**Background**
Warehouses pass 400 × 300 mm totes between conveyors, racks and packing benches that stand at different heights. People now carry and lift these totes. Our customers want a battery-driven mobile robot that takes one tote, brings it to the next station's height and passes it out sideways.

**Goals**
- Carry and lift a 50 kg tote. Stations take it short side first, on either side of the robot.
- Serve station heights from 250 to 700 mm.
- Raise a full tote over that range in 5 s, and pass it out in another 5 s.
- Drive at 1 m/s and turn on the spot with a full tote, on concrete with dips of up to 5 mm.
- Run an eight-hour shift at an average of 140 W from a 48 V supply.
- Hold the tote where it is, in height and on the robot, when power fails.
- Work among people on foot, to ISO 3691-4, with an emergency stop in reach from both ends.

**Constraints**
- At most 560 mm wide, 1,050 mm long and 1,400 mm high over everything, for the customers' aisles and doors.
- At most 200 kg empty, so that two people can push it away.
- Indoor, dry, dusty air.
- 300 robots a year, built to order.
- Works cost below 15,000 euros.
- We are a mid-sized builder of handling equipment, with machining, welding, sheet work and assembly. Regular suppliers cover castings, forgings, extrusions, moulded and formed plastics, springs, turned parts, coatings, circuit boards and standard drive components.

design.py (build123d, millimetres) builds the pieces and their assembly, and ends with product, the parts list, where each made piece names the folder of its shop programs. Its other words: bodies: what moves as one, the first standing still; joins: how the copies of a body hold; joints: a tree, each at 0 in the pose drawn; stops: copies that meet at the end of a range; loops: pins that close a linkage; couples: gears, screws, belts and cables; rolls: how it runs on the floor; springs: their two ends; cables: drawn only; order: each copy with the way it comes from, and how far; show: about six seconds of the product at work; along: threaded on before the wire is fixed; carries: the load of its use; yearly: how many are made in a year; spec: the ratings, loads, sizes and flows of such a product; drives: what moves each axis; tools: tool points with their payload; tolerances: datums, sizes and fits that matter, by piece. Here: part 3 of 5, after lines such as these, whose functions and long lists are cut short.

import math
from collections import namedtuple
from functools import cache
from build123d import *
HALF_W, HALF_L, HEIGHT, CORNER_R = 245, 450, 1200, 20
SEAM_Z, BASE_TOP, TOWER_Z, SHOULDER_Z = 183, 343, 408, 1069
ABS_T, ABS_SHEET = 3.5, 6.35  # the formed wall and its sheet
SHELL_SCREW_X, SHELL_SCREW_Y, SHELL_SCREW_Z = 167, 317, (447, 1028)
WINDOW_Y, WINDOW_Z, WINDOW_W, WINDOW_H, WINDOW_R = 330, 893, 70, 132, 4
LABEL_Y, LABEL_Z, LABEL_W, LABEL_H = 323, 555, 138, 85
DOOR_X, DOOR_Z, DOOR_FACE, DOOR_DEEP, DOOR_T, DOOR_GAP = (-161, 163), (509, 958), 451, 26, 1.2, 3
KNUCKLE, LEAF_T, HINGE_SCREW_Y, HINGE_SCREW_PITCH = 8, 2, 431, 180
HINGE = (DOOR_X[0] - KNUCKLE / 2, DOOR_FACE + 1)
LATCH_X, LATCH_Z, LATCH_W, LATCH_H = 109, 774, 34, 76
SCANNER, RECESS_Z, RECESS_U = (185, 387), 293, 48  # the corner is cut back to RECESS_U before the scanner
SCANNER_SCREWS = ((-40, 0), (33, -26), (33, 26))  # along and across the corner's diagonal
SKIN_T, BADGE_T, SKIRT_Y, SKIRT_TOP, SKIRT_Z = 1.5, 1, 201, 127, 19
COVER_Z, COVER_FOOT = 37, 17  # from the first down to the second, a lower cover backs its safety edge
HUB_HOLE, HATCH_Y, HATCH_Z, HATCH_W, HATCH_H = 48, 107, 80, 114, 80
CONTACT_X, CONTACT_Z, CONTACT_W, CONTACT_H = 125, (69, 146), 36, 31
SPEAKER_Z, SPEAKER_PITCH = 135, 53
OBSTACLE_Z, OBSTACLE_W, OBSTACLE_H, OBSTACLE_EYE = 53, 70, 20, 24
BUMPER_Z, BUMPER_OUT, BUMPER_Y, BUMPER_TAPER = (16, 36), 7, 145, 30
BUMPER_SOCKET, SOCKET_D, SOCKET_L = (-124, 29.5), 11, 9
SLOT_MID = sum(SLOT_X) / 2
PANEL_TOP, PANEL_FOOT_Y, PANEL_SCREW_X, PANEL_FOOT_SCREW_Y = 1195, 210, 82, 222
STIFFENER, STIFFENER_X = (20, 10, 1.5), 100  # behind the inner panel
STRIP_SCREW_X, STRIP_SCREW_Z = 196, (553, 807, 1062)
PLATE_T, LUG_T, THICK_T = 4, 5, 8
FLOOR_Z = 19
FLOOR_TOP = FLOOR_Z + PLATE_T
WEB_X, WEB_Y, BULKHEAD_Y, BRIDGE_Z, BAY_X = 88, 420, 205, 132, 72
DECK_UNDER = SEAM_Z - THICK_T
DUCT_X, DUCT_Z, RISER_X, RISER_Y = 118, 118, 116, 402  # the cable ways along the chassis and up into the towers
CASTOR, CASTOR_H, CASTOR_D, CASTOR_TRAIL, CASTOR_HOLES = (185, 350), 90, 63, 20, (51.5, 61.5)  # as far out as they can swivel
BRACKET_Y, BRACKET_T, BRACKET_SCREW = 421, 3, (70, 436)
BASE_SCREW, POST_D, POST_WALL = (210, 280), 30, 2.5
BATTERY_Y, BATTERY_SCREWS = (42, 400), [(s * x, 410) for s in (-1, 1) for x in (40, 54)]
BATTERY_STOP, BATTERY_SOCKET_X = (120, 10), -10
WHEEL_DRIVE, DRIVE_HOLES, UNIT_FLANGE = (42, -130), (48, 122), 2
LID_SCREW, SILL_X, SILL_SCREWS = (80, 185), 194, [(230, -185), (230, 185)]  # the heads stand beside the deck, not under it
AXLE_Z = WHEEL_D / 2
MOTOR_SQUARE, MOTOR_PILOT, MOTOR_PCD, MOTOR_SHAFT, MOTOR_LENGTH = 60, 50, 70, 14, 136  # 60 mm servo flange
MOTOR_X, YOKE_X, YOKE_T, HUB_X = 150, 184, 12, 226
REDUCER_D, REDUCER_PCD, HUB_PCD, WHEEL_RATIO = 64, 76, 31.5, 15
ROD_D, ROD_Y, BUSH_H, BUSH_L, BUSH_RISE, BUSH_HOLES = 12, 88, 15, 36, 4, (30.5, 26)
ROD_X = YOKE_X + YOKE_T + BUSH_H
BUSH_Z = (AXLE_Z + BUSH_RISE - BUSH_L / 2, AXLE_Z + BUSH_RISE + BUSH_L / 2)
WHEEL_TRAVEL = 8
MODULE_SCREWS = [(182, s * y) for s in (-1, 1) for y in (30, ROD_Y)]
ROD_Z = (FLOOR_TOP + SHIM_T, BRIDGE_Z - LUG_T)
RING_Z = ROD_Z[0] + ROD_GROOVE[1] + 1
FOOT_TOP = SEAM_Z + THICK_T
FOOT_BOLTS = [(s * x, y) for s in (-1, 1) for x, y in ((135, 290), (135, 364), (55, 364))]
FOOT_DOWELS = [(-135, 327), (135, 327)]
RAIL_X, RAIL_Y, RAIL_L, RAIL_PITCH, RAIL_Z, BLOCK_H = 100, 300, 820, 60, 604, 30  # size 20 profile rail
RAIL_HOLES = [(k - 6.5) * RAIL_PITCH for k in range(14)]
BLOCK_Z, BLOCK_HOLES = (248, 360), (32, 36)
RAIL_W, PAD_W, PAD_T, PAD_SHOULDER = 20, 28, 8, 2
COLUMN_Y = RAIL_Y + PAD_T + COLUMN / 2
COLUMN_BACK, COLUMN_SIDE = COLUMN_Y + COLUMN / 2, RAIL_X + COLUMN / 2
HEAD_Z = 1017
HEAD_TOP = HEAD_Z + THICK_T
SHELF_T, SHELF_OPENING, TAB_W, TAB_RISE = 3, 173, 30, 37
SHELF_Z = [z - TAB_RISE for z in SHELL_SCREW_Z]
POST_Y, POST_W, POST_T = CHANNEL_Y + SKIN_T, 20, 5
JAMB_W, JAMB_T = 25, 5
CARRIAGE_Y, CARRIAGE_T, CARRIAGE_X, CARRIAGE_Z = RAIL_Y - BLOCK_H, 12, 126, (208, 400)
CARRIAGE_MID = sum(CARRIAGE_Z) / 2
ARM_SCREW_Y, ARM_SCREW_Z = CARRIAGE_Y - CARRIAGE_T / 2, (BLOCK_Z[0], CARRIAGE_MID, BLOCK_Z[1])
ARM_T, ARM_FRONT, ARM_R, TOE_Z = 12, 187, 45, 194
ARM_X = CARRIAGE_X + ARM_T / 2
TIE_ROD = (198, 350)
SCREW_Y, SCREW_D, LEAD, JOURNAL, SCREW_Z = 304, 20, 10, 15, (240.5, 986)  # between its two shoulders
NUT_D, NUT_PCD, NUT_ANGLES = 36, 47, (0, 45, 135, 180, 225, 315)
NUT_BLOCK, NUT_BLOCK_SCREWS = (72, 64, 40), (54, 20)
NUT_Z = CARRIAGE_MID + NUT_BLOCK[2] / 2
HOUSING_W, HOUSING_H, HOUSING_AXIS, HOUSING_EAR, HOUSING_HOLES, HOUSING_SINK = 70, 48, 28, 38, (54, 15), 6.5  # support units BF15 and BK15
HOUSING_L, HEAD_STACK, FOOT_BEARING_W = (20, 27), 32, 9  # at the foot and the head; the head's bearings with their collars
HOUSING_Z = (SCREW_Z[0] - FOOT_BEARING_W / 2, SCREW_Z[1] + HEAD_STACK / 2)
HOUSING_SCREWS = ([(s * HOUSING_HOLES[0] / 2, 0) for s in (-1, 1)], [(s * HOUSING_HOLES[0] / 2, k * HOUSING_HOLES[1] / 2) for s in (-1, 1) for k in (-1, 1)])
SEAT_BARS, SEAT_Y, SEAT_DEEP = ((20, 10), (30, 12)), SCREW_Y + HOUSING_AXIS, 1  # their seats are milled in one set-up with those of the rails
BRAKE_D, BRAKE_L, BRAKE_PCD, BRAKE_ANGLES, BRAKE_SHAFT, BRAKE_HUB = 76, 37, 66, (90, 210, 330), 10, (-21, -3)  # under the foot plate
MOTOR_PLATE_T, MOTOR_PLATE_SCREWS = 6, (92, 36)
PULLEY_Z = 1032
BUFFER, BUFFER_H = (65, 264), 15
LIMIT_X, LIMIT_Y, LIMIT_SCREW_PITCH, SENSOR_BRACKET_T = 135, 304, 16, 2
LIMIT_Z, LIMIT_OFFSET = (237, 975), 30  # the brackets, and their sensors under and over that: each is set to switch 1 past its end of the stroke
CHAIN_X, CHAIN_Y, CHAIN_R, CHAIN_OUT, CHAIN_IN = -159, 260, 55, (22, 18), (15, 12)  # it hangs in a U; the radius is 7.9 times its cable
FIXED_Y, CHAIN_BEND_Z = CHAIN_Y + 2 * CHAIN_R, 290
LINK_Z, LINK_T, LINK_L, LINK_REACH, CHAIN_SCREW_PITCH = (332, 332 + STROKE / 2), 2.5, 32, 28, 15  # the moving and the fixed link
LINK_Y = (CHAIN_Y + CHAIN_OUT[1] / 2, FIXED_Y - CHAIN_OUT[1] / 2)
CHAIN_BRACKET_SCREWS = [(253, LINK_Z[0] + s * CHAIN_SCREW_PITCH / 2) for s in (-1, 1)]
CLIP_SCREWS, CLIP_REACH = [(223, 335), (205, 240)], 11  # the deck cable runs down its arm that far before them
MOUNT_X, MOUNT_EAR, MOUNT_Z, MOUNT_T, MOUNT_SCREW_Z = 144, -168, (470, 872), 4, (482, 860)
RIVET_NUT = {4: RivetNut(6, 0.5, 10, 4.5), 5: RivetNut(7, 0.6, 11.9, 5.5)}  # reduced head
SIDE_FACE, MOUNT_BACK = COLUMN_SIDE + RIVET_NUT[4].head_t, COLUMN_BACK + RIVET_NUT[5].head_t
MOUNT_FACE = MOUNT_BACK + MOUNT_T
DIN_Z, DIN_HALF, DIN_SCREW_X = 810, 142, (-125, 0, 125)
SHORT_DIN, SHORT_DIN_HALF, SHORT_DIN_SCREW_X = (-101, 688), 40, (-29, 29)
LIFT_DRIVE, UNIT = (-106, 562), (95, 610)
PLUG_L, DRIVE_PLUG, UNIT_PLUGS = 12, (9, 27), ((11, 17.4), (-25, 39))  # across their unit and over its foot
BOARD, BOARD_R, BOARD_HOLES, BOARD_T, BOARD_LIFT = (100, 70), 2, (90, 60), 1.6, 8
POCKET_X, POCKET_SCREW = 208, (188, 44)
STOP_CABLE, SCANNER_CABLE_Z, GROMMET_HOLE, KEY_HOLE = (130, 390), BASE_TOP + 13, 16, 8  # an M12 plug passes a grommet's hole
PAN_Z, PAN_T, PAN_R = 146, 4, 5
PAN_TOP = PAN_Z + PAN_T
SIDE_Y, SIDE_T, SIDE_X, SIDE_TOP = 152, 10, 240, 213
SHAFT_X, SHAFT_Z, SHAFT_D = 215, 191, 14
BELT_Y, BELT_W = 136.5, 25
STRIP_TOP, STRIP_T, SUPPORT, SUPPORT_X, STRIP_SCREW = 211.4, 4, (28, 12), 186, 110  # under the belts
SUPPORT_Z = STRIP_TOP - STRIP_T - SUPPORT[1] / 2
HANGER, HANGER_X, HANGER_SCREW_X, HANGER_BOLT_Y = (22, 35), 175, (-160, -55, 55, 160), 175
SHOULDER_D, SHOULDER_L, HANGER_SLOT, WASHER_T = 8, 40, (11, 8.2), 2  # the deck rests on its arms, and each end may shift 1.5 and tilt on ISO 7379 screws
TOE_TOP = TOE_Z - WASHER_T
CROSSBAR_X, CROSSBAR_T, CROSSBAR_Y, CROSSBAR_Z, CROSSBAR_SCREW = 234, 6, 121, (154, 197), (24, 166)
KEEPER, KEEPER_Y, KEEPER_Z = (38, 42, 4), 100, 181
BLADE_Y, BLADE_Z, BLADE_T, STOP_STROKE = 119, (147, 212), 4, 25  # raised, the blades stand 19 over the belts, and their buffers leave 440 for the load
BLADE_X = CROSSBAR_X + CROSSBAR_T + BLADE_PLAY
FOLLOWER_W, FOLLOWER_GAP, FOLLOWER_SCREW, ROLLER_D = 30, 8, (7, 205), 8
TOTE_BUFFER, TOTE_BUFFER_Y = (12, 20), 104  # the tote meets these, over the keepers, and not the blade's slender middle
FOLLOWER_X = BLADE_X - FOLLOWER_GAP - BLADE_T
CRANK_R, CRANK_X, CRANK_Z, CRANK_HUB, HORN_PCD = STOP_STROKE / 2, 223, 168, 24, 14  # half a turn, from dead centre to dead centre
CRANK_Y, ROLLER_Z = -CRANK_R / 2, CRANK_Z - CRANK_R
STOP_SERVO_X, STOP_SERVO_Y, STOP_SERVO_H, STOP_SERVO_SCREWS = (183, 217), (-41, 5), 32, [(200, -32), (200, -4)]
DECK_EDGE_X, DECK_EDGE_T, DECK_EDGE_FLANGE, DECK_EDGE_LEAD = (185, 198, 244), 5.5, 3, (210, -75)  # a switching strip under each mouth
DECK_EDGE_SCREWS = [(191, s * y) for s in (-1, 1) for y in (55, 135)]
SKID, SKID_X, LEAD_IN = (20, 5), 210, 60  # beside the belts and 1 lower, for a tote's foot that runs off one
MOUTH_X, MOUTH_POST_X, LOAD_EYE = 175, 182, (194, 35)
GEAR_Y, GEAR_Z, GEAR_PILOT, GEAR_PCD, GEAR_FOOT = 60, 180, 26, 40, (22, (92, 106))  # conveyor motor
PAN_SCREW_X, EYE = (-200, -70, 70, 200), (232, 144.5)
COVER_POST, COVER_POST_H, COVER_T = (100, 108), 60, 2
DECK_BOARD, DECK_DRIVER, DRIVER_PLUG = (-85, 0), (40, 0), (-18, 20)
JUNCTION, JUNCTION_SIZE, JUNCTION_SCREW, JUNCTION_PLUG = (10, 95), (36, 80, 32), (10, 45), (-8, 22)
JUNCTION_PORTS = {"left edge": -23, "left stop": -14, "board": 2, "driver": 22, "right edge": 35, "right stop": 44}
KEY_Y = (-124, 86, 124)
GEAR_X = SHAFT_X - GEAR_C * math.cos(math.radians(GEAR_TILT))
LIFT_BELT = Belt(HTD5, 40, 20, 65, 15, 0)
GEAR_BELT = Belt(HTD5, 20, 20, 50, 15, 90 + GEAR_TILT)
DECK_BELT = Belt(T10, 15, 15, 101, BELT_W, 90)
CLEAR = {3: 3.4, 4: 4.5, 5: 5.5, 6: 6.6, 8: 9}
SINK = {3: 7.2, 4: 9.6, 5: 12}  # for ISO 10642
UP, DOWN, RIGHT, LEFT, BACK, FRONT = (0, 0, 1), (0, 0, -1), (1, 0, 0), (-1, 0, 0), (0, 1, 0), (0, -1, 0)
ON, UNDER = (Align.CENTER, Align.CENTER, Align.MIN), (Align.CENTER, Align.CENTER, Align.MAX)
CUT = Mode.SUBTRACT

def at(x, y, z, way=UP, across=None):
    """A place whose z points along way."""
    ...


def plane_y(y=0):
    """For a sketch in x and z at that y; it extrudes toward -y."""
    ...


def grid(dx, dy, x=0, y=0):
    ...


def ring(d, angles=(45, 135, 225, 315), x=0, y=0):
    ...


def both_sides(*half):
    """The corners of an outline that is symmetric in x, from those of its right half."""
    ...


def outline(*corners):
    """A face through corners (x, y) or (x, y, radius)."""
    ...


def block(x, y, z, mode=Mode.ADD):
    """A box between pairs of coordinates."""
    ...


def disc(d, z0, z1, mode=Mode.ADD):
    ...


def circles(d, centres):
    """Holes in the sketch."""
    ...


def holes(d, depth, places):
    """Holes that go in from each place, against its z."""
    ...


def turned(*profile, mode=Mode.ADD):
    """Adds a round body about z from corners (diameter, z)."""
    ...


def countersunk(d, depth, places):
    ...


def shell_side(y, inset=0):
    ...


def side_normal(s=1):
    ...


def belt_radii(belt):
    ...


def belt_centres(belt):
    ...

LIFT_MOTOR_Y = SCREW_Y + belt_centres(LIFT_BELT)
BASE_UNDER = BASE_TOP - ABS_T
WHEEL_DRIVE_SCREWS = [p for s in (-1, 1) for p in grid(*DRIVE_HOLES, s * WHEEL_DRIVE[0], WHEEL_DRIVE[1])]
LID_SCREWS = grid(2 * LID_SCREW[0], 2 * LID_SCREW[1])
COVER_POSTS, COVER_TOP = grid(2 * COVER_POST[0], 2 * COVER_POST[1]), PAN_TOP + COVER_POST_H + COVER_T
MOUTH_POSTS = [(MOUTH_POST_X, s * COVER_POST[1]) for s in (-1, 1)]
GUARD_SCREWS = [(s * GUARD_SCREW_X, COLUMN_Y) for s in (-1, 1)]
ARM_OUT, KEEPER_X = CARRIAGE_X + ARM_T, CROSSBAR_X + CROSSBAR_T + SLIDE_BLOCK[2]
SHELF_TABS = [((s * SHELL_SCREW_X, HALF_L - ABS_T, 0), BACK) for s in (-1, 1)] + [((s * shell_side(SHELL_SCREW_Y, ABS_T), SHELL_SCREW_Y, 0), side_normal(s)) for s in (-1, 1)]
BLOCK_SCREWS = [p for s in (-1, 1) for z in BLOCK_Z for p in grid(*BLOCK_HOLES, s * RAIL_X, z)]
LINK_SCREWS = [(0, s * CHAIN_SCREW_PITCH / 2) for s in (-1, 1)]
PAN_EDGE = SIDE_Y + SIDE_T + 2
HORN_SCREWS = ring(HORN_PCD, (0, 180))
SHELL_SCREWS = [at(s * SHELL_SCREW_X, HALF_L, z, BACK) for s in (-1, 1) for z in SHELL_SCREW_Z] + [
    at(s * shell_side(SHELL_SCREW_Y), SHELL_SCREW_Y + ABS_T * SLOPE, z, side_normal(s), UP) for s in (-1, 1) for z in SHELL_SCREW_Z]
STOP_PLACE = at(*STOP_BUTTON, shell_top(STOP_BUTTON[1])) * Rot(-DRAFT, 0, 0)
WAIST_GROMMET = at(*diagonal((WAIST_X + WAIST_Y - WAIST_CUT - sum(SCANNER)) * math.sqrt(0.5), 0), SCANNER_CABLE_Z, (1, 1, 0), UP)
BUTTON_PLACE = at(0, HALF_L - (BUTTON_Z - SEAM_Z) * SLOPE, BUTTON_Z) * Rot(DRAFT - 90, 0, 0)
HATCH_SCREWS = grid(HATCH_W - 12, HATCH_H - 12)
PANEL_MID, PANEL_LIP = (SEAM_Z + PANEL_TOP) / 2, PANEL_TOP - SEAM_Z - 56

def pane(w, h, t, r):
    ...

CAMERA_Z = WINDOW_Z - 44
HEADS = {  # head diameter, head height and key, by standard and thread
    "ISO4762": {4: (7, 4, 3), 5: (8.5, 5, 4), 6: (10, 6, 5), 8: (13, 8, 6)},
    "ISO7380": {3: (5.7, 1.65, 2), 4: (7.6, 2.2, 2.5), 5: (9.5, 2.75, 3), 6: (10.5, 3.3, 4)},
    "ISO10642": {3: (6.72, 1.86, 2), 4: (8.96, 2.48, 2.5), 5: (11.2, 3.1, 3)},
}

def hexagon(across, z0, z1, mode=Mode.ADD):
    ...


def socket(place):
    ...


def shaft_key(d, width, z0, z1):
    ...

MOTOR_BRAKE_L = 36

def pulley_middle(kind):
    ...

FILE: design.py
def belt_geometry(belt):
    """The pitch radii, the lean and the length of the runs, and how far along the loop the first tooth lies."""
    (r1, r2), centres = belt_radii(belt), belt_centres(belt)
    lean = math.asin((r1 - r2) / centres)
    return r1, r2, lean, centres * math.cos(lean), (math.pi / 2 - lean - math.radians(belt.turn)) * r1 % belt.tooth.pitch


def belt_point(belt, s, h):
    """The point s along the loop, clockwise from the top of pulley 1, and h outside the pitch line."""
    r1, r2, lean, run, _ = belt_geometry(belt)
    s, centres, wrap = s % (belt.teeth * belt.tooth.pitch), belt_centres(belt), r2 * (math.pi - 2 * lean)
    if s < run:
        return (r1 + h) * math.sin(lean) + s * math.cos(lean), (r1 + h) * math.cos(lean) - s * math.sin(lean)
    if s < run + wrap:
        angle = math.pi / 2 - lean - (s - run) / r2
        return centres + (r2 + h) * math.cos(angle), (r2 + h) * math.sin(angle)
    s -= run + wrap
    if s < run:
        return centres + (r2 + h) * math.sin(lean) - s * math.cos(lean), -(r2 + h) * math.cos(lean) - s * math.sin(lean)
    angle = lean - math.pi / 2 - (s - run) / r1
    return (r1 + h) * math.cos(angle), (r1 + h) * math.sin(angle)


def second_turn(belt):
    """Where pulley 2 has a groove."""
    _, r2, lean, run, first = belt_geometry(belt)
    return math.degrees(math.pi / 2 - lean - (first - run) % belt.tooth.pitch / r2)


def make_belt(belt):
    tooth, (r1, r2, lean, run, first) = belt.tooth, belt_geometry(belt)
    form = [(-tooth.root / 2, 0), (-tooth.tip / 2, tooth.depth), (tooth.tip / 2, tooth.depth), (tooth.root / 2, 0), (tooth.pitch / 2, 0)]
    wrap = r2 * (math.pi - 2 * lean)
    a, b, c, d, e, f = (belt_point(belt, s, tooth.back) for s in (0, run, run + wrap / 2, run + wrap, 2 * run + wrap, -r1))
    with BuildPart() as band:
        with BuildSketch():
            with BuildLine():
                Line(a, b)
                ThreePointArc(b, c, d)
                Line(d, e)
                ThreePointArc(e, f, a)
            make_face()
            Polygon(*[belt_point(belt, first + k * tooth.pitch + u, -tooth.land - h) for k in range(belt.teeth) for u, h in form], align=None, mode=CUT)
        extrude(amount=belt.width / 2, both=True)
    return band.part


CHAIN_ENDS = [at(CHAIN_X, LINK_Y[1], LINK_Z[1], BACK), at(CHAIN_X, LINK_Y[0], LINK_Z[0], FRONT, LEFT)]  # the fixed and the moving one


def make_chain_end():
    """The chain leaves it along y."""
    (w, h), (inside_w, inside_h) = CHAIN_OUT, CHAIN_IN
    with BuildPart() as end:
        with BuildSketch():
            Rectangle(w, LINK_L)
            circles(CLEAR[4], LINK_SCREWS)
        extrude(amount=LINK_T)
        block((-w / 2, w / 2), (LINK_L / 2, LINK_REACH), (0, h))
        block((-inside_w / 2, inside_w / 2), (LINK_L / 2, LINK_REACH), ((h - inside_h) / 2, (h + inside_h) / 2), CUT)
    return end.part


def make_energy_chain():
    """The fixed end link and the 25 links, as they hang with the deck down; their bend rises half as far as the deck. The links are one band"""
    fixed_end = make_chain_end()
    with BuildPart() as chain:
        with BuildLine(Plane.YZ.offset(CHAIN_X)) as way:
            Line((CHAIN_Y, LINK_Z[0] - LINK_REACH), (CHAIN_Y, CHAIN_BEND_Z))
            ThreePointArc((CHAIN_Y, CHAIN_BEND_Z), (CHAIN_Y + CHAIN_R, CHAIN_BEND_Z - CHAIN_R), (FIXED_Y, CHAIN_BEND_Z))
            Line((FIXED_Y, CHAIN_BEND_Z), (FIXED_Y, LINK_Z[1] - LINK_REACH))
        with BuildSketch(Plane.XY.offset(LINK_Z[0] - LINK_REACH)), Locations((CHAIN_X, CHAIN_Y)):
            Rectangle(*CHAIN_OUT)
            Rectangle(*CHAIN_IN, mode=CUT)
        sweep(path=way.line)
        with Locations(CHAIN_ENDS[0]):
            add(fixed_end)
    return chain.part


# ---------------------------------------------------------------- bought: deck
def make_gear_motor():
    """Its brake stands on its end, beside the cable"""
    with BuildPart() as motor:
        turned((SHAFT_D + 0.1, 2), (GEAR_PILOT, 2), (GEAR_PILOT, 0), (52, 0), (52, -55), (50, -55), (50, -125), (44, -135), (28, -135), (28, -171), (0, -171), (0, -30), (34, -30), (34, -19.9), (SHAFT_D + 0.1, -19.9))
        holes(5, 10, [at(x, y, 0) for x, y in ring(GEAR_PCD)])
    return motor.part


def make_gear_output():
    with BuildPart() as shaft:
        disc(SHAFT_D, -20, 35)
        disc(33, -29.9, -20)
        shaft_key(SHAFT_D, 5, 15, 34)
    return shaft.part


def make_stop_servo():
    with BuildPart() as case:
        block(STOP_SERVO_X, STOP_SERVO_Y, (PAN_TOP, PAN_TOP + STOP_SERVO_H))
        fillet(case.edges().filter_by(Axis.X), 3)
        holes(8.1, 4, [at(STOP_SERVO_X[1], CRANK_Y, CRANK_Z, RIGHT)])
        holes(14.1, 6.2, [at(STOP_SERVO_X[1] - 3.9, CRANK_Y, CRANK_Z, RIGHT)])
        holes(4, 8, [at(x, y, PAN_TOP, DOWN) for x, y in STOP_SERVO_SCREWS])
    return case.part


def make_stop_horn():
    """Its face lies on z = 0."""
    case = STOP_SERVO_X[1] - CRANK_X
    with BuildPart() as horn:
        turned((0, 0), (20, 0), (20, case + 0.2), (8, case + 0.2), (8, case - 4), (14, case - 4), (14, case - 10), (0, case - 10))
        holes(3, 5, [at(x, y, 0) for x, y in HORN_SCREWS])
    return horn.part


def make_roller_stud():
    with BuildPart() as stud:
        turned((0, -BLADE_T), (4, -BLADE_T), (4, 0), (6, 0), (6, 0.45), (5, 0.45), (5, 5.55), (6, 5.55), (6, 6), (0, 6))
        hexagon(2, 4, 6, CUT)
    return stud.part


def make_deck_edge():
    """A flat switching strip on an aluminium carrier, which lies under z = 0."""
    root, strip, rim = DECK_EDGE_X
    with BuildPart() as edge:
        with BuildSketch(plane_y()):
            add(outline((root, 0), (root, -DECK_EDGE_FLANGE), (strip, -DECK_EDGE_FLANGE), (strip, -DECK_EDGE_T, 2), (rim, -DECK_EDGE_T, 3), (rim, 0)))
        extrude(amount=PAN_EDGE, both=True)
        countersunk(4, DECK_EDGE_FLANGE, [at(x, y, -DECK_EDGE_FLANGE, DOWN) for x, y in DECK_EDGE_SCREWS])
        with Locations(DECK_EDGE_LEAD):
            Cylinder(3.5, PAN_T + 1, align=ON)
    return edge.part


def make_photo_sensor():
    with BuildPart() as sensor:
        Box(20, 13, 12, align=ON)
        chamfer(sensor.edges().group_by(Axis.Z)[-1], 1)
        holes(3, 7, [at(s * 5, 0, 0, DOWN) for s in (-1, 1)])
    return sensor.part


# ---------------------------------------------------------------- bought: electrics and fittings
def boxed(w, h, deep, foot, screws, plugs, fins=0):
    """A unit on a flange that is foot long. plugs: x, end (1 or -1) and height of each keyed plug in its socket"""
    ends = [at(x, end * h / 2, z, (0, end, 0)) for x, end, z in plugs]
    with BuildPart() as unit:
        with BuildSketch():
            RectangleRounded(w, foot, 3)
            circles(CLEAR[4], screws)
        extrude(amount=UNIT_FLANGE)
        block((-w / 2, w / 2), (-h / 2, h / 2), (UNIT_FLANGE, deep))
        if fins:
            with Locations((0, 0, deep)), GridLocations(w / (fins + 1), 1, fins, 1):
                Box(4, h, 4, align=UNDER, mode=CUT)
        with Locations(*ends):
            Box(16, 12, 4, align=ON)
            Box(13, 9, PLUG_L, align=ON)
            Box(3, 11, PLUG_L - 3, align=ON)
    return unit.part


DRIVE_H, UNIT_H, DRIVER_SIZE = 108, 150, (55, 72, 32)


def make_servo_drive():
    x, z = DRIVE_PLUG
    return boxed(75, DRIVE_H, 38, 134, grid(*DRIVE_HOLES), [(-x, -1, z), (x, -1, z)], 7)


def make_computer():
    return boxed(90, UNIT_H, 55, 176, grid(70, 164), [(x, 1, z) for x, z in UNIT_PLUGS], 9)


def make_converter():
    return boxed(90, UNIT_H, 38, 176, grid(70, 164), [(x, 1, z) for x, z in UNIT_PLUGS[:1]])


def make_conveyor_driver():
    x, z = DRIVER_PLUG
    return boxed(*DRIVER_SIZE, 96, [(0, -42), (0, 42)], [(x, -1, z), (x, 1, z)], 5)


PORT_L = 8


def make_junction_box():
    """Parts the deck cable into its 48 V, 24 V, CAN and safety leads"""
    (w, h, deep), (x, y) = JUNCTION_SIZE, JUNCTION_SCREW
    body = boxed(w, h, deep, 2 * y + 10, [(x, -y), (x, y)], [(JUNCTION_PLUG[0], 1, JUNCTION_PLUG[1])])
    with BuildPart() as box:
        add(body)
        with Locations(*[at(-w / 2, JUNCTION[0] - port, DRIVER_PLUG[1], LEFT) for port in JUNCTION_PORTS.values()]):
            Cylinder(4, PORT_L, align=ON)
    return box.part


def din_rail(half, screw_x):
    """Top-hat rail, EN 60715 35 x 7.5"""
    with BuildPart() as rail:
        with BuildSketch(Plane.YZ):
            add(outline(*both_sides((13.5, 0), (13.5, 6.5), (17.5, 6.5), (17.5, 7.5), (12.5, 7.5), (12.5, 1))))
        extrude(amount=half, both=True)
        holes(CLEAR[4], 1, [at(x, 0, 1) for x in screw_x])
    return rail.part


DIN_DEEP, DIN_H, TERMINAL_H = 60, 86, 56


def din_unit(w, h=DIN_H, ways=0):
    """Clips on a top-hat rail. ways: the terminals or plugs side by side in it"""
    step = 0.7 * DIN_DEEP
    with BuildPart() as unit:
        with BuildSketch(Plane.YZ):
            add(outline(*both_sides((16, 7.5), (16, 28), (17.6, 28), (17.6, 6.4), (17, 6.4), (18.2, 4), (19.2, 4), (19.2, 28), (21, 28), (21, 4), (h / 2, 4), (h / 2, step), (h / 4, step), (h / 4, DIN_DEEP))))
        extrude(amount=w / 2, both=True)
        if ways:
            with Locations((0, 0, DIN_DEEP)), GridLocations(w / ways, 1, ways - 1, 1):
                Box(0.8, h, DIN_DEEP - step - 2, align=UNDER, mode=CUT)
    return unit.part


BATTERY_TOP = BRIDGE_Z - 2


def make_battery():
    y0, y1 = BATTERY_Y
    with BuildPart() as pack:
        block((1.5 - WEB_X, WEB_X - 1.5), BATTERY_Y, (FLOOR_TOP, BATTERY_TOP))
        fillet(pack.edges().filter_by(Axis.Y), 4)
        block((-62, 62), (y1, y1 + 18), (FLOOR_TOP, FLOOR_TOP + PLATE_T))
        holes(CLEAR[4], PLATE_T, [at(x, y, FLOOR_TOP + PLATE_T) for x, y in BATTERY_SCREWS])
        block((-32, 32), (y1, y1 + 17), (90, 100))  # handle
        block((-25, 25), (y1, y1 + 11), (90, 100), CUT)
        block((BATTERY_SOCKET_X - 16, BATTERY_SOCKET_X + 16), (y1 - 16, y1), (BATTERY_TOP, BATTERY_TOP + 12))  # keyed socket
    return pack.part


EDGE_SOCKET = at(BUMPER_SOCKET[0], HALF_L - SOCKET_L, BUMPER_SOCKET[1], FRONT, UP)


def make_safety_edge():
    """Bonded to its lower cover, which the floor plate's rim backs."""
    (low, high), middle, full = BUMPER_Z, sum(BUMPER_Z) / 2, BUMPER_Y + BUMPER_TAPER
    with BuildPart() as edge:
        with BuildSketch(Plane.XY.offset(low)):
            add(outline(*both_sides((HALF_W + BUMPER_OUT, BUMPER_Y), (HALF_W + BUMPER_OUT, HALF_L + BUMPER_OUT, CORNER_R + BUMPER_OUT))))
        extrude(amount=high - low)
        fillet([e for e in edge.edges() if e.center().Y > BUMPER_Y + 1 and e.bounding_box().size.Z < 1], 5)
        with BuildSketch():
            RectangleRounded(2 * HALF_W, 2 * HALF_L, CORNER_R)
        extrude(amount=COVER_Z, mode=CUT)
        with BuildSketch(Plane.YZ):  # the ends run out
            add(outline((BUMPER_Y, low), (full, low - 1), (2 * HALF_L, low - 1), (2 * HALF_L, high + 1), (full, high + 1), (BUMPER_Y, middle - 4)))
        extrude(amount=HALF_L, both=True, mode=Mode.INTERSECT)
        with Locations(EDGE_SOCKET):
            Cylinder(SOCKET_D / 2, SOCKET_L, align=UNDER)
        socket(EDGE_SOCKET)
    return edge.part


FITTING_DEEP = HALF_L - BRACKET_Y - BRACKET_T - 0.5


def fitting(w, h, r, screw_x):
    with BuildPart() as unit:
        add(pane(w, h, FITTING_DEEP, r))
        chamfer(unit.edges().group_by(Axis.Z)[-1], 1)
        holes(4, 10, [at(s * screw_x, 0, 0, DOWN) for s in (-1, 1)])
    return unit.part


def make_obstacle_sensor():
    with BuildPart() as sensor:
        with BuildSketch():
            SlotOverall(OBSTACLE_W, OBSTACLE_H)
        extrude(amount=FITTING_DEEP)
        chamfer(sensor.edges().group_by(Axis.Z)[-1], 1)
        holes(12, 1.5, [at(s * OBSTACLE_EYE, 0, FITTING_DEEP) for s in (-1, 1)])
        holes(4, 10, [at(s * 24, 0, 0, DOWN) for s in (-1, 1)])
    return sensor.part


def make_speaker():
    with BuildPart() as speaker:
        with BuildSketch():
            RectangleRounded(64, 64, 5)
            circles(CLEAR[3], grid(SPEAKER_PITCH, SPEAKER_PITCH))
        extrude(amount=2)
        turned((0, 2), (58, 2), (34, 14), (40, 14), (40, 28), (0, 28))
        turned((0, 0), (54, 0), (16, 10), (0, 8), mode=CUT)
    return speaker.part


BUTTON_SOCKET, STOP_SOCKET, CAMERA_SOCKET = at(0, 0, -28, DOWN), at(0, 0, -47, DOWN), at(0, 0, 0, DOWN, BACK)


def make_push_button():
    back = BUTTON_SOCKET.position.Z
    with BuildPart() as button:
        turned((0, 1.2), (12, 1.2), (12, 2), (17, 2), (19, 0), (16, 0), (16, -14), (14, -14), (14, back), (0, back))
        socket(BUTTON_SOCKET)
    return button.part


def panel_nut(across, d, z0, z1):
    with BuildPart() as nut:
        hexagon(across, z0, z1)
        Hole(d / 2)
    return nut.part


def make_stop_body():
    with BuildPart() as body:
        turned((16.1, 8), (30, 8), (30, 0), (22, 0), (22, -16), (0, -16), (0, -8), (16.1, -8))
    return body.part


def make_stop_head():
    with BuildPart() as head:
        turned((0, -3), (16, -3), (16, 13), (31, 13), (31, 6), (48, 6), (48, 31), (44, 34), (0, 35))
    return head.part


def make_stop_contacts():
    with BuildPart() as contacts:
        block((-10, 10), (-19, 19), (STOP_SOCKET.position.Z, -16))
        socket(STOP_SOCKET)
    return contacts.part


def make_scanner_base():
    with BuildPart() as base:
        turned((0, 0), (64, 0), (64, 9), (58, 12), (0, 12))
        holes(4, 8, [at(0, s * 20, 0, DOWN) for s in (-1, 1)])
    return base.part


def make_scanner_neck():
    with BuildPart() as neck:
        turned((0, 12), (54, 12), (40, 21), (0, 21))
    return neck.part


def make_scanner_head():
    with BuildPart() as head:
        turned((0, 21), (38, 21), (66, 47), (66, 53), (0, 53))
    return head.part


def make_camera():
    with BuildPart() as camera:
        add(pane(44, 34, 20, 3))
        turned((0, 20), (18, 20), (18, 26), (14, 26), (12, 23), (0, 23))
        holes(3, 6, [at(s * 15, 0, 0, DOWN) for s in (-1, 1)])
        socket(CAMERA_SOCKET)
    return camera.part


LIMIT_REACH = LIMIT_Y - CARRIAGE_Y - 6  # set by its nuts to 2 from the arm


def make_limit_sensor():
    with BuildPart() as sensor:
        disc(12, -23, LIMIT_REACH)
        hexagon(17, -6, -2)
    return sensor.part


def hinge_leaf(side, screw_z):
    """side 1 lies on the door, -1 on the jamb and holds the pin."""
    length, r = DOOR_Z[1] - DOOR_Z[0], KNUCKLE / 2
    x = (side * (r - LEAF_T), side * r)
    with BuildPart() as leaf:
        block(x, (-DOOR_DEEP - 1, -r - 0.4), DOOR_Z)
        for k in range(side > 0, 9, 2):
            z = (DOOR_Z[0] + k * length / 9 + 0.1, DOOR_Z[0] + (k + 1) * length / 9 - 0.1)
            disc(KNUCKLE, *z)
            block(x, (-r - 0.4, 0), z)
        disc(4 + 0.1 * (side > 0), *DOOR_Z, CUT if side > 0 else Mode.ADD)
        with Locations(*[at(side * r, HINGE_SCREW_Y - HINGE[1], z, (side, 0, 0)) for z in screw_z]):  # drawn collars
            Cylinder(3.2, 2 * LEAF_T, align=UNDER)
            Cylinder(2, 2 * LEAF_T, align=UNDER, mode=CUT)
    return leaf.part


LATCH_AXIS, CAM_Z = 18, -DOOR_DEEP - JAMB_T


def make_latch_body():
    with BuildPart() as latch:
        add(pane(LATCH_W, LATCH_H, 2.5, 2))
        block((-14, 14), (-34, 34), (-24, 0))
        block((-11, 6), (-31, 4), (0, 2.5), CUT)  # a finger goes in here, and hooks under the lip
        block((-11, 12), (-31, 4), (-21, 0), CUT)
        holes(16.1, 27, [at(0, LATCH_AXIS, 2.5)])
    return latch.part


def make_latch_clamp():
    with BuildPart() as clamp:
        block((-19, 19), (-39, 39), (-DOOR_T - 5, -DOOR_T))
        block((-14, 14), (-34, 34), (-DOOR_T - 5, 0), CUT)
    return clamp.part


def make_latch_knob():
    with BuildPart() as knob:
        disc(16, CAM_Z, 2.5)
        hexagon(8, CAM_Z - 3, CAM_Z)
        block((-1, 1), (-6, 6), (0, 2.5), CUT)
    return knob.part


def make_latch_cam():
    with BuildPart() as cam:
        with BuildSketch(Plane.XY.offset(CAM_Z)):
            add(outline((-10, -10, 6), (50, -8, 5), (50, 8, 5), (-10, 10, 6)))
        extrude(amount=-3)
        chamfer(cam.faces().sort_by(Axis.Z)[-1].edges(), 1.5)  # leads it in behind the jamb
        hexagon(8, CAM_Z - 3, CAM_Z, CUT)
    return cam.part


# ---------------------------------------------------------------- where the copies stand
TURN, SIDES, FLIPS = Rot(0, 0, 180), (1, -1), (Location(), Rot(0, 180, 0))


def twice(*places):
    """The places at the rear end or right side, then the same at the front or left."""
    return [*places, *(TURN * place for place in places)]


def pattern(base, points, way=UP):
    return [base * at(x, y, 0, way) for x, y in points]


def on_axle(x):
    return at(x, 0, AXLE_Z, RIGHT)


def on_rods(z):
    return twice(*[Pos(ROD_X, s * ROD_Y, z) for s in SIDES])


def on_rails(y, heights):
    return twice(*[at(s * RAIL_X, y, z, FRONT, UP) for s in SIDES for z in heights])


def on_screw(*heights):
    return twice(*[Pos(0, SCREW_Y, z) for z in heights])


def on_seat(k):
    return at(0, SEAT_Y, HOUSING_Z[k], FRONT)


def on_crank(x, z=CRANK_Z):
    return at(x, CRANK_Y, z, RIGHT)


def sunk(d, places):
    """Where countersunk heads lie, just under these faces."""
    return [place * Pos(0, 0, (HEADS[SUNK][d][0] - SINK[d]) / 2) for place in places]


def on_shaft(y, way=BACK):
    return at(SHAFT_X, y, SHAFT_Z, way, UP)


def on_gear_motor(y, way=BACK):
    return at(GEAR_X, y, GEAR_Z, way, (GEAR_BELT_PLACE * Rot(0, 0, second_turn(GEAR_BELT))).x_axis.direction)


def on_diagonal(z):
    return Pos(*SCANNER, z) * Rot(0, 0, 45)


def on_plate(x, z):
    return at(x, MOUNT_FACE, z, BACK, LEFT)


def on_bracket(x, z):
    return at(x, BRACKET_Y + BRACKET_T, z, BACK)


def on_shell(s, y, z, inset):
    return at(s * shell_side(y, inset), y, z, side_normal(s), UP) * Rot(0, 0, 90)


DIN = {"terminals": -48, "signals": 20, "switch": 127, "precharge": -110, "fuse": 63, "isolator": 95, "safety": -113, "wireless": 88}  # along the long rails
SHORT_DIN_X = (-120, -82)  # the two units on a short rail
CASTORS = [Pos(x, y, CASTOR_H) for x, y in grid(2 * CASTOR[0], 2 * CASTOR[1])]
WHEEL_MOTORS = [on_axle(MOTOR_X) * TURN, TURN * on_axle(MOTOR_X)]  # both sockets look forward
SCREW_PLACES = twice(at(0, SCREW_Y, SCREW_Z[1], UP, BACK))
SCREW_PULLEYS = twice(at(0, SCREW_Y, PULLEY_Z, UP, BACK))
LIFT_TURN = Rot(0, 0, 90 + second_turn(LIFT_BELT))
LIFT_MOTORS = twice(at(0, LIFT_MOTOR_Y, HEAD_TOP, UP, LEFT))
MOTOR_PULLEYS = twice(Pos(0, LIFT_MOTOR_Y, PULLEY_Z) * LIFT_TURN)
LIMIT_SENSOR_Z = (LIMIT_Z[0] - LIMIT_OFFSET, LIMIT_Z[1] + LIMIT_OFFSET)
LIMITS = twice(*[at(LIMIT_X, LIMIT_Y, z, FRONT) for z in LIMIT_SENSOR_Z])
GEAR_HUB_Y = GEAR_Y + 35
GEAR_BELT_PLACE = at(SHAFT_X, GEAR_HUB_Y - pulley_middle("small"), SHAFT_Z, BACK, (GEAR_X - SHAFT_X, 0, GEAR_Z - SHAFT_Z))
COLUMN_NUTS = twice(*[at(COLUMN_SIDE, COLUMN_Y, z + s * LIMIT_SCREW_PITCH / 2, RIGHT) for z in LIMIT_Z for s in SIDES])
MOUNT_NUTS = twice(*[at(s * RAIL_X, COLUMN_BACK, z, BACK) for s in SIDES for z in MOUNT_SCREW_Z])
CLIPS = [at(-ARM_OUT, *point, LEFT, DOWN) for point in CLIP_SCREWS]
SHAFT_BEARINGS = [on_shaft(s * SIDE_Y, (0, s, 0)) for s in SIDES]
DECK_PULLEYS = [on_shaft(s * (BELT_Y - pulley_middle("deck")), (0, s, 0)) for s in SIDES]
SHAFT_PULLEYS, GEAR_PULLEYS = [on_shaft(GEAR_HUB_Y, FRONT)], [on_gear_motor(GEAR_HUB_Y, FRONT)]
IDLERS = [at(-SHAFT_X, s * (BELT_Y - BELT_W / 2 - 1.5), SHAFT_Z, (0, s, 0), LEFT) * Rot(0, 0, s * second_turn(DECK_BELT)) for s in SIDES]
BOARD_PLACE = Pos(*DECK_BOARD, PAN_TOP + BOARD_LIFT)
ROLLERS = twice(on_crank(CRANK_X + BLADE_T, ROLLER_Z))
DECK_BOLTS = [Pos(s * ARM_X, HANGER_BOLT_Y, TOE_TOP) for s in SIDES]

SLOT_PLATES = twice(*[at(s * SLOT_MID, POST_Y, PANEL_TOP - POST_W / 2, FRONT) for s in SIDES])
CAMERA_PLACE = at(POCKET_X + SKIN_T, WINDOW_Y, CAMERA_Z, RIGHT)
LEAD_PLUGS = {"edge": EDGE_SOCKET, "reset": BUTTON_PLACE * BUTTON_SOCKET, "camera": CAMERA_PLACE * CAMERA_SOCKET, "stop": STOP_PLACE * STOP_SOCKET}
HATCHES = twice(*[Pos(HALF_W, s * HATCH_Y, HATCH_Z) for s in SIDES])
SCANNERS = twice(on_diagonal(BASE_TOP + MOTOR_PLATE_T))
LATCHES = twice(at(LATCH_X, DOOR_FACE, LATCH_Z, BACK))
CAP, BUTTON, SUNK = "ISO4762", "ISO7380", "ISO10642"

PLACES = {
    "Floor plate": [Pos(0, 0, FLOOR_Z)],
    "Battery stop": [Pos(0, BATTERY_Y[0], FLOOR_TOP)],
    "Web": twice(Pos(WEB_X + PLATE_T / 2, 0, 0)),
    "Bulkhead": twice(Pos(0, BULKHEAD_Y, 0)),
    "Castor seat": twice(*[Pos(0, 0, CASTOR_H + THICK_T / 2) * flip for flip in FLIPS]),
    "Bridge": twice(Pos(0, 0, BRIDGE_Z)),
    "Cover post": twice(*[Pos(s * (HALF_W - SKIN_T - LUG_T / 2), 0, 0) for s in SIDES]),
    "End deck": twice(Pos(0, 0, DECK_UNDER)),
    "Scanner post": twice(Pos(*SCANNER, SEAM_Z)),
    "Scanner seat": twice(on_diagonal(BASE_UNDER - LUG_T)),
    "Cover bracket": twice(*[at(s * BASE_SCREW[0], BASE_SCREW[1], SEAM_Z, UP, (s, 0, 0)) for s in SIDES]),
    "End bracket": twice(Location()),
    "Bay lid": [Pos(0, 0, BRIDGE_Z + PLATE_T)],
    "Duct trim": twice(*[at(s * DUCT_X, BULKHEAD_Y, DUCT_Z, BACK) for s in SIDES]),
    "Riser trim": twice(*[Pos(s * RISER_X, RISER_Y, DECK_UNDER) for s in SIDES]),
    "Castor plate": CASTORS,
    "Castor fork": CASTORS,
    "Castor wheel": [place * at(0, CASTOR_TRAIL, CASTOR_D / 2 - CASTOR_H, RIGHT) for place in CASTORS],
    "Yoke": twice(on_axle(YOKE_X)),
    "Reducer housing": twice(on_axle(MOTOR_X)),
    "Reducer sun": twice(on_axle(MOTOR_X)),
    "Reducer set screw": twice(on_axle(MOTOR_X)),
    "Reducer output": twice(on_axle(MOTOR_X)),
    "Wheel motor stator": WHEEL_MOTORS,
    "Wheel motor rotor": twice(on_axle(MOTOR_X)),
    "Wheel motor brake": WHEEL_MOTORS,
    "Wheel motor encoder": WHEEL_MOTORS,
    "Wheel hub": twice(on_axle(HUB_X)),
    "Wheel tyre": twice(on_axle(HUB_X)),
    "Slide bush": twice(*[Pos(ROD_X, s * ROD_Y, AXLE_Z + BUSH_RISE) for s in SIDES]),
    "Guide rod": on_rods(ROD_Z[0]),
    "Rod circlip": on_rods(RING_Z - 1),
    "Rod shim": on_rods(FLOOR_TOP),
    "Spring plate": twice(Pos(0, 0, ROD_Z[1])),
    "Suspension spring": on_rods(BUSH_Z[1]),
    "Bump sleeve": on_rods(BUSH_Z[1] + WHEEL_TRAVEL),
    "Rebound ring": on_rods(RING_Z),
    "Wheel drive": [Pos(s * WHEEL_DRIVE[0], WHEEL_DRIVE[1], FLOOR_TOP) for s in SIDES],
    "Battery": [Location()],
    "Foot plate": twice(Pos(0, 0, SEAM_Z)),
    "Sensor column": twice(Pos(RAIL_X, COLUMN_Y, 0)),
    "Chain column": twice(Pos(-RAIL_X, COLUMN_Y, 0)),
    "Rail pad": on_rails(RAIL_Y + PAD_T, [RAIL_Z]),
    "Foot bar": twice(on_seat(0)),
    "Head bar": twice(on_seat(1)),
    "Head plate": twice(Pos(0, 0, HEAD_Z)),
    "Lower shelf": twice(Pos(0, 0, SHELF_Z[0])),
    "Upper shelf": twice(Pos(0, 0, SHELF_Z[1])),
    "Panel post": twice(*[Pos(s * STRIP_SCREW_X, POST_Y, 0) for s in SIDES]),
    "Top rail": twice(at(0, POST_Y, PANEL_TOP - POST_W / 2, RIGHT, DOWN)),
    "Hinge jamb": twice(at(HINGE[0] - KNUCKLE / 2, HINGE_SCREW_Y - 5, 0, UP, BACK)),
    "Strike jamb": twice(Pos(DOOR_X[1], DOOR_FACE + CAM_Z, 0)),
    "Shell nut": twice(*[at(x, y, z, way) * Rot(180, 0, 0) * Pos(0, 0, SHELF_T) for z in SHELL_SCREW_Z for (x, y, _), way in SHELF_TABS]),
    "Column nut": COLUMN_NUTS,
    "Mounting nut": MOUNT_NUTS,
    "Tower dowel": twice(*[Pos(x, y, DECK_UNDER) for x, y in FOOT_DOWELS]),
    "Profile rail": on_rails(RAIL_Y, [RAIL_Z]),
    "Rail block": on_rails(RAIL_Y, BLOCK_Z),
    "Lower buffer": twice(*[at(s * BUFFER[0], BUFFER[1], FOOT_TOP) for s in SIDES]),
    "Upper buffer": twice(*[at(s * BUFFER[0], BUFFER[1], HEAD_Z, DOWN) for s in SIDES]),
    "Carriage plate": twice(Pos(0, CARRIAGE_Y, 0)),
    "Nut bracket": on_screw(NUT_Z),
    "Carriage arm": twice(*[Pos(s * ARM_X, 0, 0) for s in SIDES]),
    "Tie rod": twice(at(0, *TIE_ROD, RIGHT)),
    "Ball screw": SCREW_PLACES,
    "Ball nut": on_screw(NUT_Z),
    "Head bearing inner ring": on_screw(SCREW_Z[1]),
    "Foot bearing inner ring": on_screw(SCREW_Z[0] - FOOT_BEARING_W),
    "Circlip": on_screw(SCREW_Z[0] - FOOT_BEARING_W - 1),
    "Lock nut": on_screw(SCREW_Z[1] + HEAD_STACK),
    "Head housing": twice(on_seat(1)),
    "Foot housing": twice(on_seat(0)),
    "Screw brake": on_screw(SEAM_Z),
    "Screw brake disc": twice(at(0, SCREW_Y, SEAM_Z, UP, BACK)),
    "Screw pulley": SCREW_PULLEYS,
    "Screw pulley set screw": SCREW_PULLEYS,
    "Motor plate": twice(Pos(0, LIFT_MOTOR_Y, HEAD_TOP)),
    "Lift motor stator": LIFT_MOTORS,
    "Lift motor rotor": twice(Pos(0, LIFT_MOTOR_Y, HEAD_TOP) * LIFT_TURN),
    "Lift motor encoder": [place * Pos(0, 0, MOTOR_BRAKE_L) for place in LIFT_MOTORS],
    "Motor pulley": MOTOR_PULLEYS,
    "Motor pulley set screw": MOTOR_PULLEYS,
    "Lift belt": twice(at(0, SCREW_Y, PULLEY_Z + pulley_middle("screw"), UP, BACK)),
    "Belt guard": twice(Location()),
    "Sensor bracket": twice(*[Pos(0, 0, z) for z in LIMIT_Z]),
    "Limit sensor": LIMITS,
    "Limit sensor nut": LIMITS,
    "Chain spacer": [at(CHAIN_X, MOUNT_FACE, LINK_Z[1], BACK)],
    "Chain bracket": [Pos(0, 0, LINK_Z[0])],
    "Chain end": CHAIN_ENDS[1:],
    "Energy chain": [Location()],
    "Cable clip": CLIPS,
    "Rear deck side": [Pos(0, SIDE_Y, 0)],
    "Front deck side": [Pos(0, -SIDE_Y, 0)],
    "Deck pan": [Pos(0, 0, PAN_Z)],
    "Crossbar": twice(Pos(CROSSBAR_X, 0, 0)),
    "Deck hanger": twice(Pos(0, SIDE_Y + SIDE_T, TOE_Z)),
    "Deck bolt": twice(*DECK_BOLTS),
    "Deck washer": twice(*DECK_BOLTS),
    "Deck bolt washer": twice(*[place * Pos(0, 0, WASHER_T + HANGER[1]) for place in DECK_BOLTS]),
    "Strip support": twice(Pos(0, SIDE_Y, SUPPORT_Z)),
    "Wear strip": twice(Pos(0, BELT_Y, STRIP_TOP)),
    "Drive shaft": [on_shaft(0)],
    "Shaft key": [on_shaft(y) * Pos(SHAFT_D / 2 - 3, 0, 0) for y in KEY_Y],
    "Shaft bearing inner ring": SHAFT_BEARINGS,
    "Shaft bearing outer ring": SHAFT_BEARINGS,
    "Deck pulley": DECK_PULLEYS,
    "Deck pulley set screw": DECK_PULLEYS,
    "Shaft pulley": SHAFT_PULLEYS,
    "Shaft pulley set screw": SHAFT_PULLEYS,
    "Idler axle": [at(-SHAFT_X, 0, SHAFT_Z, BACK)],
    "Idler": IDLERS,
    "Idler core": IDLERS,
    "Conveyor belt": [at(SHAFT_X, s * BELT_Y, SHAFT_Z, BACK, LEFT) for s in SIDES],
    "Gear bracket": [Pos(GEAR_X, 0, 0)],
    "Conveyor motor": [at(GEAR_X, GEAR_Y, GEAR_Z, BACK)],
    "Conveyor motor output": [on_gear_motor(GEAR_Y)],
    "Gear pulley": GEAR_PULLEYS,
    "Gear pulley set screw": GEAR_PULLEYS,
    "Gear belt": [GEAR_BELT_PLACE],
    "Stop servo": twice(Location()),
    "Stop servo horn": twice(on_crank(CRANK_X)),
    "Stop crank": twice(on_crank(CRANK_X)),
    "Roller stud": ROLLERS,
    "Roller": [place * Pos(0, 0, 0.5) for place in ROLLERS],
    "Stop blade": twice(Pos(BLADE_X, 0, 0)),
    "Stop follower": twice(Pos(FOLLOWER_X, 0, 0)),
    "Follower spacer": twice(*[at(BLADE_X, y, z, LEFT) for y, z in both_sides(FOLLOWER_SCREW)]),
    "Tote buffer": twice(*[at(BLADE_X, s * TOTE_BUFFER_Y, FOLLOWER_SCREW[1], LEFT) for s in SIDES]),
    "Slide block": twice(*[at(CROSSBAR_X + CROSSBAR_T, s * KEEPER_Y, KEEPER_Z, RIGHT) for s in SIDES]),
    "Keeper": twice(*[Pos(KEEPER_X, s * KEEPER_Y, KEEPER_Z) for s in SIDES]),
    "Station sensor": twice(*[Pos(EYE[0], s * EYE[1], PAN_TOP) for s in SIDES]),
    "Load sensor": twice(Pos(*LOAD_EYE, PAN_TOP)),
    "Conveyor driver": [Pos(*DECK_DRIVER, PAN_TOP)],
    "Junction box": [at(*JUNCTION, PAN_TOP, UP, BACK)],
    "Deck edge": twice(Pos(0, 0, PAN_Z)),
    "Cover standoff": [Pos(x, y, PAN_TOP) for x, y in COVER_POSTS + both_sides(*MOUTH_POSTS)],
    "Deck cover": [Pos(0, 0, PAN_TOP + COVER_POST_H)],
    "Mouth cover": twice(Location()),
    "Skid": twice(Pos(0, COVER_POST[1], COVER_TOP + SKID[1])),
    "Load guide": twice(Location()),
    "Board standoff": [BOARD_PLACE * Pos(x, y, -BOARD_LIFT) for x, y in grid(*BOARD_HOLES)],
    "IO board": [BOARD_PLACE],
    "Mounting plate": twice(Pos(0, MOUNT_BACK, 0)),
    "DIN rail": twice(on_plate(0, DIN_Z)),
    "Short DIN rail": twice(on_plate(*SHORT_DIN)),
    "Terminal block": twice(on_plate(DIN["terminals"], DIN_Z)),
    "Signal terminals": twice(on_plate(DIN["signals"], DIN_Z)),
    "Network switch": twice(on_plate(DIN["switch"], DIN_Z)),
    "Contactor": [on_plate(x, SHORT_DIN[1]) for x in SHORT_DIN_X],
    "Main fuse": [on_plate(DIN["fuse"], DIN_Z)],
    "Isolator": [on_plate(DIN["isolator"], DIN_Z)],
    "Precharge unit": [on_plate(DIN["precharge"], DIN_Z)],
    "Safety controller": [TURN * on_plate(DIN["safety"], DIN_Z)],
    "Wireless unit": [TURN * on_plate(DIN["wireless"], DIN_Z)],
    "Charge diode": [TURN * on_plate(SHORT_DIN_X[0], SHORT_DIN[1])],
    "Brake release": [TURN * on_plate(SHORT_DIN_X[1], SHORT_DIN[1])],
    "Lift drive": twice(on_plate(*LIFT_DRIVE)),
    "DC converter": [on_plate(*UNIT)],
    "Navigation computer": [TURN * on_plate(*UNIT)],
    "Charging contact": [TURN * on_bracket(CONTACT_X, z) for z in CONTACT_Z],
    "Obstacle sensor": twice(on_bracket(0, OBSTACLE_Z)),
    "Loudspeaker": [TURN * at(0, BRACKET_Y, SPEAKER_Z, FRONT)],
    "Safety edge": twice(Location()),
    "Front lower cover": [TURN],
    "Rear lower cover": [Location()],
    "Side skirt": twice(Pos(HALF_W, 0, 0)),
    "Side hatch": HATCHES,
    "Hatch nut": [place * at(-SKIN_T, y, z, LEFT) for place in HATCHES for y, z in HATCH_SCREWS],
    "Sill": twice(Location()),
    "Base cover": twice(Location()),
    "Push button": twice(BUTTON_PLACE),
    "Push button nut": twice(BUTTON_PLACE),
    "Levelling sleeve": twice(*pattern(on_diagonal(BASE_UNDER), SCANNER_SCREWS)),
    "Levelling plate": twice(on_diagonal(BASE_TOP)),
    "Lidar base": SCANNERS,
    "Lidar neck": SCANNERS,
    "Laser scanner": SCANNERS,
    "Waist": twice(Location()),
    "Waist grommet": twice(WAIST_GROMMET),
    "Shelf grommet": twice(Pos(*STOP_CABLE, SHELF_Z[1] + SHELF_T)),
    "Inner panel": twice(Location()),
    "Panel stiffener": twice(*[Pos(s * STIFFENER_X, POST_Y + STIFFENER[1] / 2, PANEL_MID) for s in SIDES]),
    "Right edge strip": twice(Location()),
    "Left edge strip": twice(Location()),
    "Slot plate": SLOT_PLATES,
    "Camera pocket": twice(Pos(0, WINDOW_Y, 0)),
    "Docking camera": twice(CAMERA_PLACE),
    "Lead plug": twice(*LEAD_PLUGS.values()),
    "Door": twice(Location()),
    "Door leaf": twice(Pos(*HINGE, 0)),
    "Jamb leaf": twice(Pos(*HINGE, 0)),
    "Latch body": LATCHES,
    "Latch clamp": LATCHES,
    "Latch knob": [place * Pos(0, LATCH_AXIS, 0) for place in LATCHES],
    "Latch cam": [place * Pos(0, LATCH_AXIS, 0) for place in LATCHES],
    "Tower shell": twice(Location()),
    "Camera window": twice(on_shell(1, WINDOW_Y, WINDOW_Z, ABS_T + SKIN_T)),
    "Name plate": [TURN * on_shell(-1, LABEL_Y, LABEL_Z, 0)],
    "Emergency stop body": twice(STOP_PLACE),
    "Emergency stop head": twice(STOP_PLACE),
    "Emergency stop nut": twice(STOP_PLACE),
    "Emergency stop contacts": twice(STOP_PLACE),
    "Shell washer": twice(*SHELL_SCREWS),
}

# Standard, thread, length and places
SCREWS = {
    "Castor bolt": (CAP, 8, 12, [place * at(x, y, -2.5, DOWN) for place in CASTORS for x, y in grid(*CASTOR_HOLES)]),
    "Reducer screw": (CAP, 5, 16, twice(*pattern(on_axle(YOKE_X - 6), ring(REDUCER_PCD, (0, 90, 180, 270)), DOWN))),
    "Wheel motor screw": (CAP, 5, 16, twice(*pattern(on_axle(MOTOR_X - 8), ring(MOTOR_PCD), DOWN))),
    "Hub screw": (CAP, 5, 16, twice(*pattern(on_axle(HUB_X + 8), ring(HUB_PCD)))),
    "Bush screw": (CAP, 5, 20, twice(*pattern(on_axle(YOKE_X), [p for s in SIDES for p in grid(*BUSH_HOLES, s * ROD_Y, BUSH_RISE)], DOWN))),
    "Rod screw": (BUTTON, 5, 16, twice(*[at(ROD_X, s * ROD_Y, FLOOR_Z, DOWN) for s in SIDES])),
    "Rod top screw": (SUNK, 5, 16, sunk(5, on_rods(BRIDGE_Z))),
    "Module screw": (SUNK, 4, 10, sunk(4, twice(*pattern(Pos(0, 0, BRIDGE_Z + PLATE_T), MODULE_SCREWS)))),
    "Wheel drive screw": (BUTTON, 4, 6, pattern(Pos(0, 0, FLOOR_TOP + UNIT_FLANGE), WHEEL_DRIVE_SCREWS)),
    "Lid screw": (BUTTON, 4, 6, pattern(Pos(0, 0, BRIDGE_Z + PLATE_T + SKIN_T), LID_SCREWS)),
    "Sill screw": (BUTTON, 4, 6, twice(*pattern(Pos(0, 0, BRIDGE_Z + PLATE_T + SKIN_T), SILL_SCREWS))),
    "Battery screw": (CAP, 4, 8, pattern(Pos(0, 0, FLOOR_TOP + PLATE_T), BATTERY_SCREWS)),
    "Tower bolt": (CAP, 8, 16, twice(*pattern(Pos(0, 0, FOOT_TOP), FOOT_BOLTS))),
    "Rail screw": (CAP, 5, 16, [place * Pos(x, 0, 9) for place in on_rails(RAIL_Y, [RAIL_Z]) for x in RAIL_HOLES]),
    "Block screw": (CAP, 5, 12, twice(*[at(x, CARRIAGE_Y - 6.5, z, FRONT) for x, z in BLOCK_SCREWS])),
    "Nut bracket screw": (CAP, 6, 16, twice(*[at(x, CARRIAGE_Y - 5.5, z, FRONT) for x, z in grid(*NUT_BLOCK_SCREWS, 0, CARRIAGE_MID)])),
    "Nut flange screw": (CAP, 6, 20, twice(*pattern(Pos(0, SCREW_Y, NUT_Z + 10), ring(NUT_PCD, NUT_ANGLES)))),
    "Arm screw": (CAP, 6, 25, twice(*[at(s * ARM_OUT, ARM_SCREW_Y, z, (s, 0, 0)) for s in SIDES for z in ARM_SCREW_Z])),
    "Tie screw": (CAP, 6, 25, twice(*[at(s * ARM_OUT, *TIE_ROD, (s, 0, 0)) for s in SIDES])),
    "Head housing screw": (CAP, 6, 40, twice(*pattern(on_seat(1) * Pos(0, 0, HOUSING_EAR - HOUSING_SINK), HOUSING_SCREWS[1]))),
    "Foot housing screw": (CAP, 6, 40, twice(*pattern(on_seat(0) * Pos(0, 0, HOUSING_EAR - HOUSING_SINK), HOUSING_SCREWS[0]))),
    "Brake screw": (CAP, 4, 45, twice(*pattern(Pos(0, SCREW_Y, SEAM_Z - BRAKE_L), ring(BRAKE_PCD, BRAKE_ANGLES), DOWN))),
    "Lift motor screw": (CAP, 5, 16, twice(*pattern(Pos(0, LIFT_MOTOR_Y, HEAD_TOP - 8), ring(MOTOR_PCD), DOWN))),
    "Motor plate screw": (CAP, 6, 16, twice(*pattern(Pos(0, LIFT_MOTOR_Y, HEAD_TOP + MOTOR_PLATE_T), grid(*MOTOR_PLATE_SCREWS)))),
    "Guard screw": (BUTTON, 4, 8, twice(*pattern(Pos(0, 0, HEAD_TOP + SKIN_T), GUARD_SCREWS))),
    "Sensor bracket screw": (BUTTON, 4, 12, [place * Pos(0, 0, RIVET_NUT[4].head_t + SENSOR_BRACKET_T) for place in COLUMN_NUTS]),
    "Fixed link screw": (BUTTON, 4, 16, pattern(CHAIN_ENDS[0] * Pos(0, 0, LINK_T), LINK_SCREWS)),
    "Moving link screw": (BUTTON, 4, 6, pattern(CHAIN_ENDS[1] * Pos(0, 0, LINK_T), LINK_SCREWS)),
    "Chain bracket screw": (BUTTON, 4, 12, [at(-ARM_OUT - BRACKET_T, y, z, LEFT) for y, z in CHAIN_BRACKET_SCREWS]),
    "Clip screw": (BUTTON, 4, 8, [place * Pos(0, 0, 1) for place in CLIPS]),
    "Hanger screw": (CAP, 5, 45, twice(*[at(x, SIDE_Y + SIDE_T + HANGER[0], SUPPORT_Z, BACK) for x in HANGER_SCREW_X])),
